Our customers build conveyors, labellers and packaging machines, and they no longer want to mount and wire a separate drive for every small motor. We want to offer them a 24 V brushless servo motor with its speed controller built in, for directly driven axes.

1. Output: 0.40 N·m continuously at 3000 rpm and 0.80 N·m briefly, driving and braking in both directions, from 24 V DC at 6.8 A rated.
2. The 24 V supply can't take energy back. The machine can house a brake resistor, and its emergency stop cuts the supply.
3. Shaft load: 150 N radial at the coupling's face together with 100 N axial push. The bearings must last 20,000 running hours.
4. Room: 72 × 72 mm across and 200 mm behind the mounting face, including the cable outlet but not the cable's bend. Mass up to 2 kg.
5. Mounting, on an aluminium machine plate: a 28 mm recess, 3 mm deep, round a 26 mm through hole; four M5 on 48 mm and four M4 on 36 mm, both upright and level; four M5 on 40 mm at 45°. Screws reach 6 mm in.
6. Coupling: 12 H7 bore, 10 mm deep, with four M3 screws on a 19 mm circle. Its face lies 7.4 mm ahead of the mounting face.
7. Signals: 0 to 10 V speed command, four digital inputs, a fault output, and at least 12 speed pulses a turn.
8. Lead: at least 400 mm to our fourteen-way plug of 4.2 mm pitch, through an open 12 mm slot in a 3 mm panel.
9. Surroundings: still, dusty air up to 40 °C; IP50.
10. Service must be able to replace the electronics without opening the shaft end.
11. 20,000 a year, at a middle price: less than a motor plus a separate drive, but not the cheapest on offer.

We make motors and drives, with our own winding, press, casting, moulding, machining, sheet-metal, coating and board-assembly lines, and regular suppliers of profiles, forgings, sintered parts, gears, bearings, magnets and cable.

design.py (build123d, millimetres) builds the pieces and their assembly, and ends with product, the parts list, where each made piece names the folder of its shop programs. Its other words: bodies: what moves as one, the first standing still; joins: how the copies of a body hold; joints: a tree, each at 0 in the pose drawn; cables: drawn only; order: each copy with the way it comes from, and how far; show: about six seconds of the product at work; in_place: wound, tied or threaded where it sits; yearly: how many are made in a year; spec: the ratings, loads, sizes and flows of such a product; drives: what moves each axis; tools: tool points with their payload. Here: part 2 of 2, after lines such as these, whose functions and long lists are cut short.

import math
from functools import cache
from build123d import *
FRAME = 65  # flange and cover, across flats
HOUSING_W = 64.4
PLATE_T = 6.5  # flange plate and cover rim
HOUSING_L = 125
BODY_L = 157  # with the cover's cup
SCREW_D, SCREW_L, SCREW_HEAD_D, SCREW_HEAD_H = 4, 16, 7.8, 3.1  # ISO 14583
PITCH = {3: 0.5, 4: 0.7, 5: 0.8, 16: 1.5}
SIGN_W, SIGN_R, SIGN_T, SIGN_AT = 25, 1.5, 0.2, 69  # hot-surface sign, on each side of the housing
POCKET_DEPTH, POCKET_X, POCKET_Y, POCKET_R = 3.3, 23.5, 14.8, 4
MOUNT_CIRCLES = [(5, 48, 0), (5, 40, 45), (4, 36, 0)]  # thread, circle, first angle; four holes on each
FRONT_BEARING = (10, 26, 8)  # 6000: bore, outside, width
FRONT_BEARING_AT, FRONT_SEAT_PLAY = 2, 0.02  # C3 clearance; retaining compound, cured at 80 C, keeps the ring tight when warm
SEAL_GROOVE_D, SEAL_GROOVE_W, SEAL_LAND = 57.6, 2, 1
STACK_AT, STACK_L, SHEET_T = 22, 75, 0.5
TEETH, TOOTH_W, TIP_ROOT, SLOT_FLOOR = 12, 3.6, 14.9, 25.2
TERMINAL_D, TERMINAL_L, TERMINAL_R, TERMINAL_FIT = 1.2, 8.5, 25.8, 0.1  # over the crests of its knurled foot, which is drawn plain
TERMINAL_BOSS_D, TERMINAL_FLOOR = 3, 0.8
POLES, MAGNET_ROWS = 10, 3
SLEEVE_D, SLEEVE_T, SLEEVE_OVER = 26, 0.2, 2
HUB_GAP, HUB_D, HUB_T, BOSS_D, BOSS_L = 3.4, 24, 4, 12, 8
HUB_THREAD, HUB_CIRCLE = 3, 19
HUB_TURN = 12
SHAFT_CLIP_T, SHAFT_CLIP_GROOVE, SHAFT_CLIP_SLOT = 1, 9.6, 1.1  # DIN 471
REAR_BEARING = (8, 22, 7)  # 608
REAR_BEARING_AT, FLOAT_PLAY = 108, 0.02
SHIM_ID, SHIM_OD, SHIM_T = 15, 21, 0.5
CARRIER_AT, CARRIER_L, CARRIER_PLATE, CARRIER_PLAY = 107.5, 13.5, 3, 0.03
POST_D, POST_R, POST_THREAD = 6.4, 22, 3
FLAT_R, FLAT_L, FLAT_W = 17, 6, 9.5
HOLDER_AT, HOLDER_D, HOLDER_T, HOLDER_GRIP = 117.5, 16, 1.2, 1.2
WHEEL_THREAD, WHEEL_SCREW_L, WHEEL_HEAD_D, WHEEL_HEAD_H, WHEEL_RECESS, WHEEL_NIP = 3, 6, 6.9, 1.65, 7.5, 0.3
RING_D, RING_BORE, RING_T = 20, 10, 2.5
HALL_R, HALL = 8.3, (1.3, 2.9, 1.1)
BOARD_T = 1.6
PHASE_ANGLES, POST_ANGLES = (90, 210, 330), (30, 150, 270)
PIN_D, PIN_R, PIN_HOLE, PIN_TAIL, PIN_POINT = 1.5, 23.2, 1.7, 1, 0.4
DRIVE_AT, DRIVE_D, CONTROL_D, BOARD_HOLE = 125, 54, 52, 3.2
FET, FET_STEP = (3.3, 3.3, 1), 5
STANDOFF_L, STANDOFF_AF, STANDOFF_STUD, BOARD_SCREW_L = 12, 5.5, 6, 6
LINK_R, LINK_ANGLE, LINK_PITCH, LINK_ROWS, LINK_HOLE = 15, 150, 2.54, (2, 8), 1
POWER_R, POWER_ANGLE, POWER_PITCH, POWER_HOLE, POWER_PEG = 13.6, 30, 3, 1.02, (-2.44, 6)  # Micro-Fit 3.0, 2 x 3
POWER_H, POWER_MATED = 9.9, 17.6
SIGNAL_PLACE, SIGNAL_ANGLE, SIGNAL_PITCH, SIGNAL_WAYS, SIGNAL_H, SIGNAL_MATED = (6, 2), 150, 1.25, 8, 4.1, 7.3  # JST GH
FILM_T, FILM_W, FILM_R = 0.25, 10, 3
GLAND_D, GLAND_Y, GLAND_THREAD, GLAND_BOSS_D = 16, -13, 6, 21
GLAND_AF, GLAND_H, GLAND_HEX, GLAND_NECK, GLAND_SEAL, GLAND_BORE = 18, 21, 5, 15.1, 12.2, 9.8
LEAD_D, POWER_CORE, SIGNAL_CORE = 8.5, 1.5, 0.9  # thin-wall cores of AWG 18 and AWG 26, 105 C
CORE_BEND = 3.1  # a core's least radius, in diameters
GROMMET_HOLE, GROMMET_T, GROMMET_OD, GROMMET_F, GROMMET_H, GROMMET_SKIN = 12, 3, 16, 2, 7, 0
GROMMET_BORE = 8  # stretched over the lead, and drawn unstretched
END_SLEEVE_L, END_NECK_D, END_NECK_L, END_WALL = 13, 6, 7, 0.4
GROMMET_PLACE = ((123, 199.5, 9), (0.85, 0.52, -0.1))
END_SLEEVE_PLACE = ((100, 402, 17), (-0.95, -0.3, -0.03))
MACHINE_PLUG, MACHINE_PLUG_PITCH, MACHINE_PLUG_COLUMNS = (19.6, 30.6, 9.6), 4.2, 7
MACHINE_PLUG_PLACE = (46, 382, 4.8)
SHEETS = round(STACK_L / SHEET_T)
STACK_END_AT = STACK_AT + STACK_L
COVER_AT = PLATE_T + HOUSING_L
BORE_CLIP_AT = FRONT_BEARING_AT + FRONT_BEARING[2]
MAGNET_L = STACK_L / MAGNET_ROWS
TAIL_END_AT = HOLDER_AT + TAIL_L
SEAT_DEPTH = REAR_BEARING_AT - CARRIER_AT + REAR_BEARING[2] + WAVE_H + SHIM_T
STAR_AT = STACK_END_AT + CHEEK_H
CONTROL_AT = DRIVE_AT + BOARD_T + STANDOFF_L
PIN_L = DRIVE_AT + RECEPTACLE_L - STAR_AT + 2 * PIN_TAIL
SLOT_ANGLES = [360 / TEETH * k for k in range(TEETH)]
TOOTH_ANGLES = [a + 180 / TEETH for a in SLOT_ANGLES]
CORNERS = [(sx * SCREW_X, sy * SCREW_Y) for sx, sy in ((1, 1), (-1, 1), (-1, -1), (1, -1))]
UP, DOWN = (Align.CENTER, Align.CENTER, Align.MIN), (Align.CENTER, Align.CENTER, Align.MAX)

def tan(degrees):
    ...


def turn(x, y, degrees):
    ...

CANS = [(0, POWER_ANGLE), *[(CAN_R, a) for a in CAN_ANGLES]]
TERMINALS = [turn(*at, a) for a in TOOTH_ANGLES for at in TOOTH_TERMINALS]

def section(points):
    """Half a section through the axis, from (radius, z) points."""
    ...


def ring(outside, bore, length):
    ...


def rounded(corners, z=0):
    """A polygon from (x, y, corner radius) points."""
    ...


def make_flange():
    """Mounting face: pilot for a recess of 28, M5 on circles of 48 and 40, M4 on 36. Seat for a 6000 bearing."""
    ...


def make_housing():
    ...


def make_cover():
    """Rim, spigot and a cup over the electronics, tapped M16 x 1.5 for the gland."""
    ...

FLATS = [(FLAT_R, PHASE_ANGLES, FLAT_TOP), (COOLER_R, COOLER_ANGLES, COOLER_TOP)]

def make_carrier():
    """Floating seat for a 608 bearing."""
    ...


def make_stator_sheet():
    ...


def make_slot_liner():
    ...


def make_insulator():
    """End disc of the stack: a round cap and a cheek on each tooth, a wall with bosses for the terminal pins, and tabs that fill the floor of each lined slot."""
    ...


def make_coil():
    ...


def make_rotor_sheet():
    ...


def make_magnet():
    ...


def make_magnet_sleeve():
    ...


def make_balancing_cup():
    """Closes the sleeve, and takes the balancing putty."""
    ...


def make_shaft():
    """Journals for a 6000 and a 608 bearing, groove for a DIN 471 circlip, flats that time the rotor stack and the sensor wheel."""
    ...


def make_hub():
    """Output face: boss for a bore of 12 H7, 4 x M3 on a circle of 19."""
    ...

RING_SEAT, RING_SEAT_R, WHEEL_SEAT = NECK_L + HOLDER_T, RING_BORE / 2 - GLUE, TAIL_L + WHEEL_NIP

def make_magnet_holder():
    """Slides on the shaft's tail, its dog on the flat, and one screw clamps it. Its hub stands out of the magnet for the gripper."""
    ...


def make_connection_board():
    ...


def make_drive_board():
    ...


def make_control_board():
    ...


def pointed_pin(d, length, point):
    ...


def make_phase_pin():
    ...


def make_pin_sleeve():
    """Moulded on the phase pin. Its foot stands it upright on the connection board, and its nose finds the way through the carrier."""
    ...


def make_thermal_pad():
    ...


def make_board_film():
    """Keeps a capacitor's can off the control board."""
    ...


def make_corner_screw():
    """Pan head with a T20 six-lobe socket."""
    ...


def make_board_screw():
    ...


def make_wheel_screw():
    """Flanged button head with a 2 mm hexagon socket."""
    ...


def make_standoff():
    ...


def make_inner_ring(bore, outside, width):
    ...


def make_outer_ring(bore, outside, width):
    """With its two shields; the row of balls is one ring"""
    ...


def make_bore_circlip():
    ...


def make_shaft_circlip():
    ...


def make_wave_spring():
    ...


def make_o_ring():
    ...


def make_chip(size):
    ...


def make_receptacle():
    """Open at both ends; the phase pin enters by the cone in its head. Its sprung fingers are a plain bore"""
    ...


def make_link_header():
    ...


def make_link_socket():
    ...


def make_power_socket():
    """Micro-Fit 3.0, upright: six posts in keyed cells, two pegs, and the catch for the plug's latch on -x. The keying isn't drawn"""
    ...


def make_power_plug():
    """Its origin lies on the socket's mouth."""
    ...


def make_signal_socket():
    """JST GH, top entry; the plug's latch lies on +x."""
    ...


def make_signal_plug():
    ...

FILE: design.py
def make_machine_plug():
    """Mini-Fit, fourteen ways; its cores enter at +x."""
    length, width, high = MACHINE_PLUG
    with BuildPart() as plug:
        with Locations((-length / 4, 0, 0)):
            Box(length / 2, width, high)
        with BuildSketch(Plane.YZ.offset(-length / 2)):
            with GridLocations(MACHINE_PLUG_PITCH, MACHINE_PLUG_PITCH, MACHINE_PLUG_COLUMNS, 2):
                Rectangle(3.6, 3.6)
                Rectangle(1.6, 1.6, mode=Mode.SUBTRACT)
        extrude(amount=-length / 2)
        with Locations((-length / 2, 0, high / 2)):  # latch
            Box(12, 4, 2, align=UP)
    return plug.part


def make_gland_body():
    r, top = GLAND_D / 2, 0.66 * GLAND_H
    with BuildPart() as body:
        with BuildSketch():
            RegularPolygon(GLAND_AF / 2, 6, major_radius=False)
        extrude(amount=GLAND_HEX)
        revolve(section([(0, -GLAND_THREAD), (r - 0.7, -GLAND_THREAD), (r, 0.7 - GLAND_THREAD), (r, 0), (GLAND_NECK / 2, 0), (GLAND_NECK / 2, top), (0, top)]), Axis.Z)
        Cylinder(GLAND_BORE / 2, 2 * GLAND_H, mode=Mode.SUBTRACT)
        with Locations((0, 0, GLAND_HEX)):
            Cylinder(GLAND_SEAL / 2, GLAND_H, align=UP, mode=Mode.SUBTRACT)
    return body.part


def make_gland_seal():
    with BuildPart() as seal:
        revolve(section([(LEAD_D / 2, GLAND_HEX), (GLAND_SEAL / 2, GLAND_HEX), (GLAND_SEAL / 2, 0.7 * GLAND_H), (GLAND_BORE / 2, 0.93 * GLAND_H), (LEAD_D / 2, 0.93 * GLAND_H)]), Axis.Z)
    return seal.part


def make_gland_nut():
    low = GLAND_HEX + 1
    with BuildPart() as nut:
        with Locations((0, 0, low)):
            Cylinder(0.48 * GLAND_AF, GLAND_H - low, align=UP)
        fillet(nut.edges().group_by(Axis.Z)[-1], 3)
        with BuildSketch(Plane.XY.offset(low)):
            RegularPolygon(GLAND_AF / 2, 6, major_radius=False)
        extrude(amount=0.64 * GLAND_H - low)
        revolve(section([(0, low), (GLAND_NECK / 2, low), (GLAND_NECK / 2, 0.68 * GLAND_H), (GLAND_SEAL / 2, 0.7 * GLAND_H), (GLAND_BORE / 2, 0.93 * GLAND_H), (GLAND_BORE / 2, GLAND_H), (0, GLAND_H)]), Axis.Z, mode=Mode.SUBTRACT)
    return nut.part


def make_grommet():
    with BuildPart() as grommet:
        with Locations((0, 0, GROMMET_F / 2), (0, 0, -GROMMET_T - GROMMET_F / 2)):
            Cylinder(GROMMET_OD / 2, GROMMET_F)
        fillet(grommet.edges(), 0.4 * GROMMET_F)
        with Locations((0, 0, -GROMMET_T / 2)):
            Cylinder(GROMMET_HOLE / 2, GROMMET_T)  # the groove that the panel sits in
        with Locations((0, 0, GROMMET_F - GROMMET_SKIN)):
            Cylinder(GROMMET_BORE / 2, GROMMET_H - GROMMET_SKIN, align=(Align.CENTER, Align.CENTER, Align.MAX), mode=Mode.SUBTRACT)
        rims = grommet.edges().filter_by(GeomType.CIRCLE).filter_by(lambda e: abs(e.radius - GROMMET_BORE / 2) < 0.01).sort_by(Axis.Z)
        fillet(rims[:1] if GROMMET_SKIN else rims, 0.2 * GROMMET_F)
    return grommet.part


def make_warning_sign():
    """Its black border and symbol are printed, and aren't drawn"""
    high = SIGN_W / 2 * tan(60)
    with BuildPart() as sign:
        extrude(rounded([(-SIGN_W / 2, -high / 2, SIGN_R), (SIGN_W / 2, -high / 2, SIGN_R), (0, high / 2, SIGN_R)]), amount=SIGN_T)
    return sign.part


def make_end_sleeve():
    """Shrunk over the end of the sheath and down onto the cores."""
    inside = [(LEAD_D / 2, 0), (LEAD_D / 2, END_SLEEVE_L - 2), (END_NECK_D / 2 - END_WALL, END_SLEEVE_L + 1), (END_NECK_D / 2 - END_WALL, END_SLEEVE_L + END_NECK_L)]
    with BuildPart() as sleeve:
        revolve(section(inside + [(r + END_WALL, z) for r, z in reversed(inside)]), Axis.Z)
    return sleeve.part


# ---------------------------------------------------------------- the motor, lying on its flat with the shaft toward -y
AXIS = Plane((0, 0, FRAME / 2), x_dir=(-1, 0, 0), z_dir=(0, 1, 0))
FRONT, REAR = (0, -1, 0), (0, 1, 0)


def at(depth, angle=0, x=0, y=0, forward=False):
    """A place on the axis, turned about it and moved off it; forward: the piece's z points to the front."""
    return Location(AXIS) * Rot(0, 0, angle) * Pos(x, y, depth) * Rot(0, 180 * forward, 0)


def spot(x, y, depth):
    return tuple(AXIS.from_local_coords((x, y, depth)))


def along(place):
    return Location(Plane(place[0], z_dir=place[1]))


if __name__ == "__main__":
    stator_sheet, rotor_sheet, liner, insulator, coil = make_stator_sheet(), make_rotor_sheet(), make_slot_liner(), make_insulator(), make_coil()
    magnet, cup, screw, o_ring, pin, pin_sleeve = make_magnet(), make_balancing_cup(), make_corner_screw(), make_o_ring(), make_phase_pin(), make_pin_sleeve()
    pad, fet, hall, standoff, board_screw = make_thermal_pad(), make_chip(FET), make_chip(HALL), make_standoff(), make_board_screw()
    receptacle, terminal, film, groove = make_receptacle(), pointed_pin(TERMINAL_D, TERMINAL_L, PIN_POINT), make_board_film(), SEAL_LAND + SEAL_GROOVE_W / 2
    sign = make_warning_sign()
    assembly = Compound(children=[
        at(PLATE_T) * make_housing(),  # Housing-1
        at(0) * make_flange(),  # Flange-1
        at(COVER_AT) * make_cover(),  # Cover-1
        at(CARRIER_AT) * make_carrier(),  # Carrier-1
        *[at(POCKET_DEPTH, 0, x, y, forward=True) * screw for x, y in CORNERS],  # Corner screw
        *[at(COVER_AT + PLATE_T, 0, x, y) * screw for x, y in CORNERS],  # Corner screw
        *[at(depth) * o_ring for depth in (PLATE_T + groove, COVER_AT - groove)],  # O-ring
        *[at(STACK_AT + k * SHEET_T) * stator_sheet for k in range(SHEETS)],  # Stator sheet
        *[at(STACK_AT, a) * liner for a in SLOT_ANGLES],  # Slot liner
        at(STACK_AT, forward=True) * insulator,  # Insulator-1
        at(STACK_END_AT) * insulator,  # Insulator-2
        *[at(STACK_END_AT + TERMINAL_FLOOR, 0, x, y) * terminal for x, y in TERMINALS],  # Terminal pin
        *[at(STACK_AT, a) * coil for a in TOOTH_ANGLES],  # Coil
        at(STAR_AT) * make_connection_board(),  # Connection board-1
        *[at(STAR_AT - PIN_TAIL, a, PIN_R) * pin for a in PHASE_ANGLES],  # Phase pin
        *[at(STAR_AT + BOARD_T, a, PIN_R) * pin_sleeve for a in PHASE_ANGLES],  # Pin sleeve
        at(0, HUB_TURN) * make_shaft(),  # Shaft-1
        at(-HUB_GAP, HUB_TURN, forward=True) * make_hub(),  # Hub-1
        *[at(STACK_AT + k * SHEET_T, HUB_TURN) * rotor_sheet for k in range(SHEETS)],  # Rotor sheet
        *[at(STACK_AT + row * MAGNET_L, HUB_TURN + 360 / POLES * k) * magnet for row in range(MAGNET_ROWS) for k in range(POLES)],  # Magnet
        at(STACK_AT - SLEEVE_OVER) * make_magnet_sleeve(),  # Magnet sleeve-1
        at(STACK_AT, forward=True) * cup,  # Balancing cup-1
        at(STACK_END_AT) * cup,  # Balancing cup-2
        at(FRONT_BEARING_AT) * make_inner_ring(*FRONT_BEARING),  # Front inner ring-1
        at(FRONT_BEARING_AT) * make_outer_ring(*FRONT_BEARING),  # Front outer ring-1
        at(BORE_CLIP_AT) * make_bore_circlip(),  # Bore circlip-1
        at(FRONT_BEARING_AT - SHAFT_CLIP_T) * make_shaft_circlip(),  # Shaft circlip-1
        at(REAR_BEARING_AT) * make_inner_ring(*REAR_BEARING),  # Rear inner ring-1
        at(REAR_BEARING_AT) * make_outer_ring(*REAR_BEARING),  # Rear outer ring-1
        at(REAR_BEARING_AT + REAR_BEARING[2]) * make_wave_spring(),  # Wave spring-1
        at(CARRIER_AT + SEAT_DEPTH - SHIM_T) * ring(SHIM_OD, SHIM_ID, SHIM_T),  # Shim ring-1
        at(HOLDER_AT, HUB_TURN) * make_magnet_holder(),  # Magnet holder-1
        at(HOLDER_AT + RING_SEAT) * ring(RING_D, RING_BORE, RING_T),  # Sensor magnet-1
        at(HOLDER_AT + WHEEL_SEAT) * make_wheel_screw(),  # Wheel screw-1
        *[at(CARRIER_AT + top, a, r) * pad for r, angles, top in FLATS for a in angles],  # Thermal pad
        at(DRIVE_AT) * make_drive_board(),  # Drive board-1
        *[at(DRIVE_AT, a, FLAT_R, side * FET_STEP / 2) * fet for a in PHASE_ANGLES for side in (-1, 1)],  # MOSFET
        *[at(DRIVE_AT, a, HALL_R) * hall for a in PHASE_ANGLES],  # Hall sensor
        *[at(DRIVE_AT, a, PIN_R) * receptacle for a in PHASE_ANGLES],  # Pin receptacle
        at(DRIVE_AT + BOARD_T, LINK_ANGLE, LINK_R) * make_link_header(),  # Link header-1
        at(DRIVE_AT + BOARD_T, POWER_ANGLE, POWER_R) * make_power_socket(),  # Power socket-1
        at(DRIVE_AT + BOARD_T + POWER_H, POWER_ANGLE, POWER_R) * make_power_plug(),  # Power plug-1
        *[at(DRIVE_AT + BOARD_T, a, POST_R) * standoff for a in POST_ANGLES],  # Standoff
        at(CONTROL_AT) * make_control_board(),  # Control board-1
        *[at(CONTROL_AT - FILM_T, a, r) * film for r, a in CANS],  # Board film
        at(CONTROL_AT, LINK_ANGLE, LINK_R) * make_link_socket(),  # Link socket-1
        at(CONTROL_AT + BOARD_T, SIGNAL_ANGLE, *SIGNAL_PLACE) * make_signal_socket(),  # Signal socket-1
        at(CONTROL_AT + BOARD_T, SIGNAL_ANGLE, *SIGNAL_PLACE) * make_signal_plug(),  # Signal plug-1
        *[at(CONTROL_AT + BOARD_T, a, POST_R) * board_screw for a in POST_ANGLES],  # Board screw
        at(BODY_L, y=GLAND_Y) * make_gland_body(),  # Gland body-1
        at(BODY_L, y=GLAND_Y) * make_gland_seal(),  # Gland seal-1
        at(BODY_L, y=GLAND_Y) * make_gland_nut(),  # Gland nut-1
        along(GROMMET_PLACE) * Pos(0, 0, GROMMET_T / 2) * make_grommet(),  # Grommet-1
        along(END_SLEEVE_PLACE) * make_end_sleeve(),  # End sleeve-1
        Pos(MACHINE_PLUG_PLACE) * make_machine_plug(),  # Machine plug-1
        *[Location(Plane((side * HOUSING_W / 2, SIGN_AT, FRAME / 2), x_dir=(0, side, 0), z_dir=(side, 0, 0))) * sign for side in (1, -1)],  # Warning sign
    ])


def copies(name, count, first=1):
    return [f"{name}-{k}" for k in range(first, first + count)]


def put(names, way, travel):
    return {"put": [names] if isinstance(names, str) else names, "from": list(way), "travel": travel}


def outward(angle):
    return tuple(AXIS.x_dir * math.cos(math.radians(angle)) + AXIS.y_dir * math.sin(math.radians(angle)))


def made(folder, material, finish, **more):
    return {"folder": folder, "material": material, "finish": finish, **more}


def bought(name, material, finish, grams, **more):
    return {"bought": name, "material": material, "finish": finish, "grams": grams, **more}


def thread(male, d, start, end):
    return {"male": male, "d": d, "pitch": PITCH[d], "from": [0, 0, start], "to": [0, 0, end]}


def cable(d, finish, *way):
    return {"d": d, "finish": finish, "through": [["stator", list(point), list(direction)] for point, direction in way]}


def level(x, y, depth, heading, left=0):
    """A point of a core that runs across the axis, left of its bundle's middle."""
    return spot(*(Vector(x, y) + Vector(turn(0, left, heading))).to_tuple()[:2], depth), outward(heading)


def service_loop(d, in_sheath, bend_x, way, into_plug):
    """A core leaves the sheath, bends toward bend_x, follows the way round the cover's cup, and bends down into its plug."""
    (x, y), (plug_x, plug_y, top, heading), r = in_sheath, into_plug, CORE_BEND * d
    back_x, back_y = turn(r, 0, heading)
    return [(spot(x, GLAND_Y + y, SHEATH_END_AT), FRONT), level(bend_x, GLAND_Y + y, SHEATH_END_AT - abs(bend_x - x), 180 * (bend_x < 0)),
            *way, level(plug_x - back_x, plug_y - back_y, top + r, heading), (spot(plug_x, plug_y, top), FRONT)]


def power_loop(row, column):
    """Three tiers, one for each column of the plug; row is 1 outside, -1 inside."""
    tier, left = column * POWER_TIER, row * abs(column) * (POWER_CORE + 0.1) / 2
    x, top = POWER_IN_SHEATH + tier, DRIVE_AT + BOARD_T + POWER_MATED
    way = [level(px, py, depth - tier, heading, left) for px, py, depth, heading in POWER_LOOP]
    plug = turn(POWER_R + row * POWER_PITCH / 2, column * POWER_PITCH, POWER_ANGLE)
    lift = (1 - column) * POWER_TIER
    *loop, down = service_loop(POWER_CORE, (x, -left), POWER_IN_SHEATH - POWER_TIER - CORE_BEND * POWER_CORE, way, (*plug, top + lift, POWER_ANGLE - 90))
    return [*loop, down, *[(spot(*plug, top), FRONT)] * bool(lift)]


def signal_loop(k):
    """Two tiers of four, which fan out into the plug's one row."""
    pitch, lane = SIGNAL_CORE + 0.1, k - (SIGNAL_WAYS - 1) / 2
    tier, left = (k % 2 - 0.5) * pitch, (k // 2 - (SIGNAL_WAYS / 2 - 1) / 2) * pitch
    way = [level(px, py, depth + tier, heading, left + fan * (lane * pitch - left)) for px, py, depth, heading, fan in SIGNAL_LOOP]
    plug = turn(SIGNAL_PLACE[0], SIGNAL_PLACE[1] + lane * SIGNAL_PITCH, SIGNAL_ANGLE)
    return service_loop(SIGNAL_CORE, (SIGNAL_IN_SHEATH + tier, left), SIGNAL_IN_SHEATH + pitch / 2 + CORE_BEND * SIGNAL_CORE, way, (*plug, CONTROL_AT + BOARD_T + SIGNAL_MATED, SIGNAL_ANGLE))


def in_end_sleeve(x, y, z):
    return tuple((along(END_SLEEVE_PLACE) * Pos(x, y, z)).position), END_SLEEVE_PLACE[1]


def free_end(r, angle, column, row):
    """A core from its place in the end sleeve to its cell in the machine plug."""
    cell = Vector(MACHINE_PLUG_PLACE) + Vector(0, column, row / 2) * MACHINE_PLUG_PITCH
    return [*[in_end_sleeve(*turn(r, 0, angle), z) for z in (END_SLEEVE_L - 2, END_SLEEVE_L + 2 * END_NECK_L)], (tuple(cell), (-1, 0, 0))]


STATOR_SHEETS, ROTOR_SHEETS, COILS, LINERS = copies("Stator sheet", SHEETS), copies("Rotor sheet", SHEETS), copies("Coil", TEETH), copies("Slot liner", TEETH)
MAGNETS, PHASE_PINS, RECEPTACLES = copies("Magnet", POLES * MAGNET_ROWS), copies("Phase pin", 3), copies("Pin receptacle", 3)
GLAND = "brass cable gland M16 x 1.5, cable 5 to 9 mm, IP68"
SHEATH_END_AT = BODY_L - GLAND_THREAD
TERMINAL_PINS, PIN_SLEEVES, PADS, FILMS = copies("Terminal pin", len(TERMINALS)), copies("Pin sleeve", 3), copies("Thermal pad", 6), copies("Board film", len(CANS))
# Each core: colour, its row and column in the power plug, its angle in the end sleeve, its column and row in the machine plug.
POWER_CORES = [("red", (1, -1), 0, (0, 1)), ("red", (-1, -1), 72, (-2, 1)), ("orange", (-1, 0), 288, (2, 1)), ("black", (1, 1), 144, (-1, -1)), ("black", (-1, 1), 216, (1, -1))]
SIGNAL_CORES = [("yellow", 311, (1, 1)), ("white", 49, (-1, 1)), ("brown", 95, (-3, 1)), ("green", 121, (-3, -1)), ("blue", 167, (-2, -1)), ("violet", 193, (0, -1)), ("grey", 239, (2, -1)), ("pink", 265, (3, -1))]
POWER_IN_SLEEVE, SIGNAL_IN_SLEEVE = 1.3, 2.15
# The service loops in the cover
POWER_IN_SHEATH, POWER_TIER, SIGNAL_IN_SHEATH = -1.1, 1.5, 2.1
POWER_LOOP = [(-20, 0, 146.5, 90), (-3, 20, 150, 0)]  # x, y, depth, heading
SIGNAL_LOOP = [(14, -15, 147, 0, 0), (21, -8, 147, 90, 0), (14, -1, 147, 180, 0), (6, -2, 149, 180, 1)]  # and how far it has fanned out
LEAD_WAY = [
    (spot(0, GLAND_Y, SHEATH_END_AT), REAR), (spot(0, GLAND_Y, BODY_L + GLAND_H), REAR), ((27, 204, 22), (1, 0, 0.04)), ((60, 201, 23.5), (1, -0.13, -0.03)),
    ((92, 196, 18), (1, -0.05, -0.28)), GROMMET_PLACE, ((154, 221, 6), (0.7, 0.7, 0)), ((178, 256, 8.5), (0.45, 0.9, 0.08)), ((192, 299, 12), (0.08, 1, 0.08)),
    ((186, 334, 15), (-0.35, 0.93, 0.07)), ((168, 368, 17), (-0.58, 0.8, 0.03)), ((138, 397, 17), (-0.88, 0.47, 0)), END_SLEEVE_PLACE, in_end_sleeve(0, 0, END_SLEEVE_L - 2),
]

product = {
    "name": "Brushless servo motor 65 x 75 with built-in speed controller, 24 V",
    "yearly": 20000,
    "pieces": {
        "Housing": made("housing", "aluminium 6063-T6", "#4c4d54 anodised aluminium"),
        "Flange": made("flange", "aluminium A380", "aluminium"),
        "Cover": made("cover", "aluminium A380", "aluminium"),
        "Carrier": made("carrier", "aluminium A380", "aluminium"),
        "Stator sheet": made("stator_sheet", "electrical steel M400-50A", "steel"),
        "Slot liner": made("slot_liner", "PET", "white plastic", flexible=True),
        "Insulator": made("insulator", "PA6-GF30", "black plastic"),
        "Coil": made("coil", "copper", "copper", flexible=True),  # enamelled wire, needle-wound on its tooth; the enamel is the gap between turns
        "Connection board": made("connection_board", "FR4", "green plastic"),
        "Phase pin": made("phase_pin", "copper", "tin"),
        "Pin sleeve": made("pin_sleeve", "PA6-GF30", "black plastic"),
        "Shaft": made("shaft", "stainless steel 420", "stainless steel"),
        "Hub": made("hub", "stainless steel 303", "stainless steel"),
        "Rotor sheet": made("rotor_sheet", "electrical steel M400-50A", "steel"),
        "Magnet sleeve": made("magnet_sleeve", "stainless steel 304", "stainless steel"),
        "Balancing cup": made("balancing_cup", "brass C260", "brass"),
        "Magnet holder": made("magnet_holder", "brass C360", "brass"),
        "Thermal pad": made("thermal_pad", "silicone", "light blue rubber"),  # ceramic-filled, 3 W/m K
        "Drive board": made("drive_board", "FR4", "green plastic"),
        "Control board": made("control_board", "FR4", "green plastic"),
        "Board film": made("board_film", "PET", "white plastic"),
        "Corner screw": bought("six-lobe pan head screw ISO 14583 M4 x 16, T20, with locking patch", "steel", "zinc steel", 2.4, threads=[thread(True, SCREW_D, 0, -SCREW_L)]),
        "Board screw": {"bought": "ISO7045 M3x6"},
        "Wheel screw": bought("flanged button head screw ISO 7380-2 M3 x 6, A2, with locking patch", "stainless steel", "stainless steel", 0.6, threads=[thread(True, WHEEL_THREAD, 0, -WHEEL_SCREW_L)]),
        "Terminal pin": bought("coil terminal pin 1.2 x 8.5, tinned brass, pointed at both ends, knurled foot", "brass", "tin", 0.08),
        "Standoff": bought("male-female hexagon standoff M3 x 12 + 6, 5.5 across flats, brass", "brass", "brass", 2.7,
                           threads=[thread(True, POST_THREAD, 0, -STANDOFF_STUD), thread(False, POST_THREAD, STANDOFF_L, STANDOFF_L - STANDOFF_STUD)]),
        "O-ring": {"bought": "ORING 57.5x1.5", "material": "rubber NBR"},
        "Magnet": bought("rotor magnet, NdFeB N30SH arc segment 25 x 6.5 x 2", "neodymium", "nickel", 2.3),
        "Sensor magnet": bought("ring magnet 20 x 10 x 2.5, bonded NdFeB, ten poles on its face", "neodymium", "dark grey plastic", 3.5),
        "Front inner ring": {"bought": "BEARING 6000"},
        "Front outer ring": {"bought": "BEARING 6000"},
        "Rear inner ring": {"bought": "BEARING 608"},
        "Rear outer ring": {"bought": "BEARING 608"},
        "Bore circlip": bought("bore circlip DIN 472 26 x 1.2, groove 27.2 x 1.3", "spring steel", "blackened spring steel", 1.6),
        "Shaft circlip": bought("shaft circlip DIN 471 10 x 1, groove 9.6 x 1.1", "spring steel", "blackened spring steel", 0.4),
        "Wave spring": bought("wave spring washer for bearing 608, 21.6 x 17.8 x 0.3, 30 N", "spring steel", "bright steel", 0.3, flexible=True),
        "Shim ring": bought("shim ring 15 x 21 x 0.5, steel, DIN 988", "steel", "steel", 0.7),
        "MOSFET": bought("MOSFET CSD18543Q3A, 60 V 35 A", "epoxy", "black plastic", 0.03),
        "Hall sensor": bought("Hall latch DRV5013, SOT-23", "epoxy", "black plastic", 0.01),
        "Pin receptacle": bought("solder-in pin receptacle with sprung fingers, for a 1.5 mm pin, 15 A, hole 2.6", "brass", "tin", 0.15),
        "Link header": bought("board-to-board connector, 16 pins in two rows at 2.54, 3 A", "pbt, glass-filled", "black plastic", 1),
        "Link socket": bought("board-to-board receptacle, 16 ways in two rows at 2.54, 3 A", "pbt, glass-filled", "black plastic", 0.7),
        "Power socket": bought("board connector Micro-Fit 3.0 43045-0612, 6 ways, 8.5 A each, 105 C", "pbt, glass-filled", "black plastic", 1.2),
        "Power plug": bought("crimp plug Micro-Fit 3.0 43025-0600, 6 ways, 8.5 A each, 105 C, keyed and latched", "pbt, glass-filled", "black plastic", 1.1),
        "Signal socket": bought("board connector JST BM08B-GHS, 8 ways, 1 A, 105 C", "PA6", "beige plastic", 0.3),
        "Signal plug": bought("crimp plug JST GHR-08V, 8 ways, 1 A, 105 C, keyed and latched", "PA6", "white plastic", 0.3),
        "Machine plug": bought("crimp plug Mini-Fit Plus, 14 ways, 13 A, keyed and latched", "PA6", "white plastic", 7),
        "Gland body": bought(GLAND, "brass", "nickel-plated", 15.1, threads=[thread(True, GLAND_D, 0, -GLAND_THREAD)]),
        "Gland seal": bought(GLAND, "rubber", "black rubber", 0.8),
        "Gland nut": bought(GLAND, "brass", "nickel-plated", 9.7),
        "Grommet": bought("rubber grommet for a 12 mm hole, 12 x 8, 3 mm panel", "rubber", "black rubber", 1.03),
        "End sleeve": bought("heat-shrink sleeve 12/4, 20 long", "rubber", "black rubber", 0.3),
        "Warning sign": bought("hot-surface sign ISO 7010-W017, 25 mm, self-adhesive polyester, for 120 C", "PET", "yellow plastic", 0.07),
    },
    "bodies": {
        "stator": ["Housing-1"],
        "rotor": ["Shaft-1", "Hub-1", *ROTOR_SHEETS, *MAGNETS, "Magnet sleeve-1", *copies("Balancing cup", 2),
                  "Front inner ring-1", "Rear inner ring-1", "Shaft circlip-1", "Magnet holder-1", "Sensor magnet-1", "Wheel screw-1"],
    },
    "joins": [
        *[[a, b, "glue"] for stack in (STATOR_SHEETS, ROTOR_SHEETS) for a, b in zip(stack, stack[1:])],  # bonding varnish
        *[[sheet, "Housing-1", "press"] for sheet in STATOR_SHEETS],  # shrunk in as one stack, the housing at 170 C
        *[[sheet, "Shaft-1", "glue"] for sheet in ROTOR_SHEETS],  # retaining compound; the flat carries the torque
        *[[liner, STATOR_SHEETS[SHEETS // 2], "glue"] for liner in LINERS],  # varnished to every sheet of the slot
        ["Insulator-1", STATOR_SHEETS[0], "glue"], ["Insulator-2", STATOR_SHEETS[-1], "glue"],  # by the varnish, under the coils
        *[[pin, "Insulator-2", "press"] for pin in TERMINAL_PINS],
        *[[COILS[k // 2], pin, "solder"] for k, pin in enumerate(TERMINAL_PINS)],
        *[[pin, "Connection board-1", "solder"] for pin in TERMINAL_PINS + PHASE_PINS],
        *[[sleeve, pin, "overmould"] for sleeve, pin in zip(PIN_SLEEVES, PHASE_PINS)],
        *[[part, "Magnet sleeve-1", "glue"] for part in MAGNETS + copies("Balancing cup", 2)],  # each magnet is glued to the fifty sheets under it too
        ["Balancing cup-1", ROTOR_SHEETS[0], "glue"], ["Balancing cup-2", ROTOR_SHEETS[-1], "glue"],
        *[[part, "Shaft-1", "press"] for part in ("Hub-1", "Front inner ring-1", "Rear inner ring-1")],
        ["Front outer ring-1", "Flange-1", "glue"], ["Carrier-1", "Housing-1", "glue"],  # retaining compound for 150 C
        ["Bore circlip-1", "Flange-1", "snap"], ["Shaft circlip-1", "Shaft-1", "snap"],
        ["Sensor magnet-1", "Magnet holder-1", "glue"],
        *[[sign, "Housing-1", "glue"] for sign in copies("Warning sign", 2)],  # self-adhesive
        *[[part, "Drive board-1", "solder"] for part in (*copies("MOSFET", 6), *copies("Hall sensor", 3), *RECEPTACLES, "Link header-1", "Power socket-1")],
        *[[part, "Control board-1", "solder"] for part in ("Link socket-1", "Signal socket-1")],
        *[[film, "Control board-1", "glue"] for film in FILMS], *[[pad, "Carrier-1", "glue"] for pad in PADS],  # self-adhesive
        ["Power plug-1", "Power socket-1", "press"], ["Signal plug-1", "Signal socket-1", "press"],  # latched; the hooks aren't drawn
    ],
    "joints": [{"name": "shaft", "type": "hinge", "on": "stator", "moves": "rotor", "at": spot(0, 0, 0), "axis": FRONT}],
    "drives": [{"joint": "shaft", "by": ["Coil-1", "Magnet-1"], "rated": 0.4, "peak": 0.8, "speed": 18000, "brake": False}],
    "tools": [{"on": "Hub-1", "at": spot(0, 0, -HUB_GAP - HUB_T), "payload_kg": 15}],  # the radial load of 150 N, with the flange bolted to a machine
    # Rails: +24 V from the machine, 6.8 A rated and 13.6 A at peak, by two red and two black cores, each on a contact of its own (17 A a pole),
    #   to the power socket and a 15 A fuse; three hybrid capacitors, 4.8 A together at 20 kHz and 105 C, carry the 3.4 A of ripple.
    #   +12 V, 50 mA, from a 60 V step-down converter on the drive board, for the gate drivers; from that +3.3 V, 30 mA, for sensors and control board.
    # Winding: three half bridges on the drive board, 13.6 A peak, by receptacles, phase pins, connection board and terminal pins.
    #   Comparators on the control board cut the bridge, cycle by cycle, at 16 A either way.
    # Braking: from 29 V the ballast switch pulls the orange core down; the machine has 3.9 ohm from it to +24 V (7.4 A, 215 W).
    #   Without that resistor a comparator stops the bridge at 31 V, before the suppressor conducts at 33 V, and the motor coasts.
    # Hall sensors, shunt amplifier and thermistor: on the drive board, by the link header to the microcontroller.
    # Four digital inputs, both leads of the differential 0 to 10 V input, pulse and fault outputs: by the eight thin cores to the signal socket.
    #   None of these lies on ground, so none can carry the motor's current back.
    # No holding brake, fan or stop button: the machine's emergency stop cuts the 24 V, ahead of the ballast resistor.
    "cables": [
        cable(LEAD_D, "#aeb4c0 plastic", *LEAD_WAY),
        *[cable(POWER_CORE, f"{colour} plastic", *power_loop(*cell)) for colour, cell, _, _ in POWER_CORES],
        *[cable(SIGNAL_CORE, f"{colour} plastic", *signal_loop(k)) for k, (colour, _, _) in enumerate(SIGNAL_CORES)],
        *[cable(POWER_CORE, f"{colour} plastic", *free_end(POWER_IN_SLEEVE, angle, *cell)) for colour, _, angle, cell in POWER_CORES],
        *[cable(SIGNAL_CORE, f"{colour} plastic", *free_end(SIGNAL_IN_SLEEVE, angle, *cell)) for colour, angle, cell in SIGNAL_CORES],
    ],
    "order": [
        {"put": ["Housing-1"]},
        {"group": "wound stator", "steps": [
            {"put": STATOR_SHEETS[:1]},
            *[put(sheet, REAR, 2) for sheet in STATOR_SHEETS[1:]],
            put(LINERS, REAR, STACK_L + 5),
            put("Insulator-1", FRONT, 10),
            put("Insulator-2", REAR, 10),
            put(TERMINAL_PINS, REAR, 10),
            {"put": COILS, "in_place": "wound"},  # the needle wraps each start and end round its pin
            {"group": "star board", "steps": [
                {"put": ["Connection board-1"]},
                put(PHASE_PINS, REAR, 10),
                put(PIN_SLEEVES, REAR, PIN_L),  # each comes moulded on its pin
            ]},
            put("@star board", REAR, 10),
        ]},
        put("@wound stator", FRONT, HOUSING_L + 5),

        {"group": "rear seat", "steps": [{"put": ["Carrier-1"]}, put("Shim ring-1", FRONT, 15), put("Wave spring-1", FRONT, 15)]},  # grease keeps both in the seat
        put("@rear seat", REAR, 30),  # it slides into the cold housing, along the rib and up to the step
        {"group": "front end", "steps": [
            {"put": ["Flange-1"]},
            put(["Front inner ring-1", "Front outer ring-1"], REAR, 15),
            put("Bore circlip-1", REAR, 10),
            put("O-ring-1", REAR, 10),  # with silicone grease
        ]},
        {"group": "armature", "steps": [
            {"put": ["Shaft-1"]},
            put("Balancing cup-1", REAR, TAIL_END_AT),
            *[put(sheet, REAR, TAIL_END_AT - STACK_AT - k * SHEET_T + 2) for k, sheet in enumerate(ROTOR_SHEETS)],  # bonded first, and slid cold against the collar as one stack
            *[put(magnet, outward(HUB_TURN + 360 / POLES * k), 10) for k, magnet in enumerate(MAGNETS)],
            put("Balancing cup-2", REAR, 30),
            put("Magnet sleeve-1", REAR, 110),
            put("@front end", FRONT, 35),  # pressed by the inner ring, with the rear journal's shoulder on a hollow anvil
            put("Shaft circlip-1", FRONT, 20),
            put("Hub-1", FRONT, 15),  # about 3.4 kN, on the same anvil, so that no force crosses the balls or the tapped tail
            put(["Rear inner ring-1", "Rear outer ring-1"], REAR, 20),  # pressed by the inner ring, with the shaft's output end on a flat anvil
        ]},
        put("@armature", FRONT, HOUSING_L + 5),
        put(copies("Corner screw", 4), FRONT, 25),
        {"group": "sensor wheel", "steps": [{"put": ["Magnet holder-1"]}, put("Sensor magnet-1", REAR, 5)]},  # magnetised once glued, in a fixture that takes the dog
        put("@sensor wheel", REAR, 15),
        put("Wheel screw-1", REAR, 15),
        put(PADS, REAR, 15),
        {"group": "power stage", "steps": [
            {"put": ["Drive board-1"]},
            put(copies("MOSFET", 6) + copies("Hall sensor", 3) + RECEPTACLES, FRONT, 8),
            put(["Link header-1", "Power socket-1"], REAR, 10),
        ]},
        put("@power stage", REAR, 15),  # it plugs onto the phase pins, and the standoffs hold it
        put(copies("Standoff", 3), REAR, 15),  # these and the board screws with medium thread lock
        {"group": "controller", "steps": [{"put": ["Control board-1"]}, put("Signal socket-1", REAR, 5), put(["Link socket-1", *FILMS], FRONT, 10)]},
        put("@controller", REAR, 15),
        put(copies("Board screw", 3), REAR, 10),
        # The cover comes as a finished harness: lead in the tightened gland, plugs crimped on, O-ring wet with silicone grease.
        {"group": "rear end", "steps": [
            {"put": ["Cover-1"]},
            put("O-ring-2", FRONT, 10),
            put(["Gland body-1", "Gland seal-1", "Gland nut-1"], REAR, 10),
            put(["Grommet-1", "End sleeve-1", "Machine plug-1"], (0, 0, 1), 20),  # threaded, shrunk and crimped onto the lead
        ]},
        put(["Power plug-1", "Signal plug-1"], REAR, 15),  # the service loops reach while the cover stands 45 off
        put("@rear end", REAR, 45),
        {"put": copies("Corner screw", 4, 5), "path": [[0, 45, 0], [0, 0, 60]]},
        put("Warning sign-1", (1, 0, 0), 20),  # after the housing's heating for the stator
        put("Warning sign-2", (-1, 0, 0), 20),
    ],
    "show": [
        {"move": {"shaft": 180}, "seconds": 1.5},
        {"move": {"shaft": 900}, "seconds": 2, "steady": True},
        {"move": {"shaft": 0}, "seconds": 2.5},
    ],
    "spec": {
        "grams": 1800, "volts": 24, "watts": 163, "ip": 50,
        "mates": [["Flange-1", f"PCD {circle}"] for _, circle, _ in MOUNT_CIRCLES] + [["Hub-1", f"PCD {HUB_CIRCLE}"]],
        "loads": [{"on": "Hub-1", "newtons": 150, "way": [0, 0, -1]}, {"on": "Hub-1", "newtons": 100, "way": REAR}, {"joint": "shaft", "newton_metres": 0.8}],
    },
}
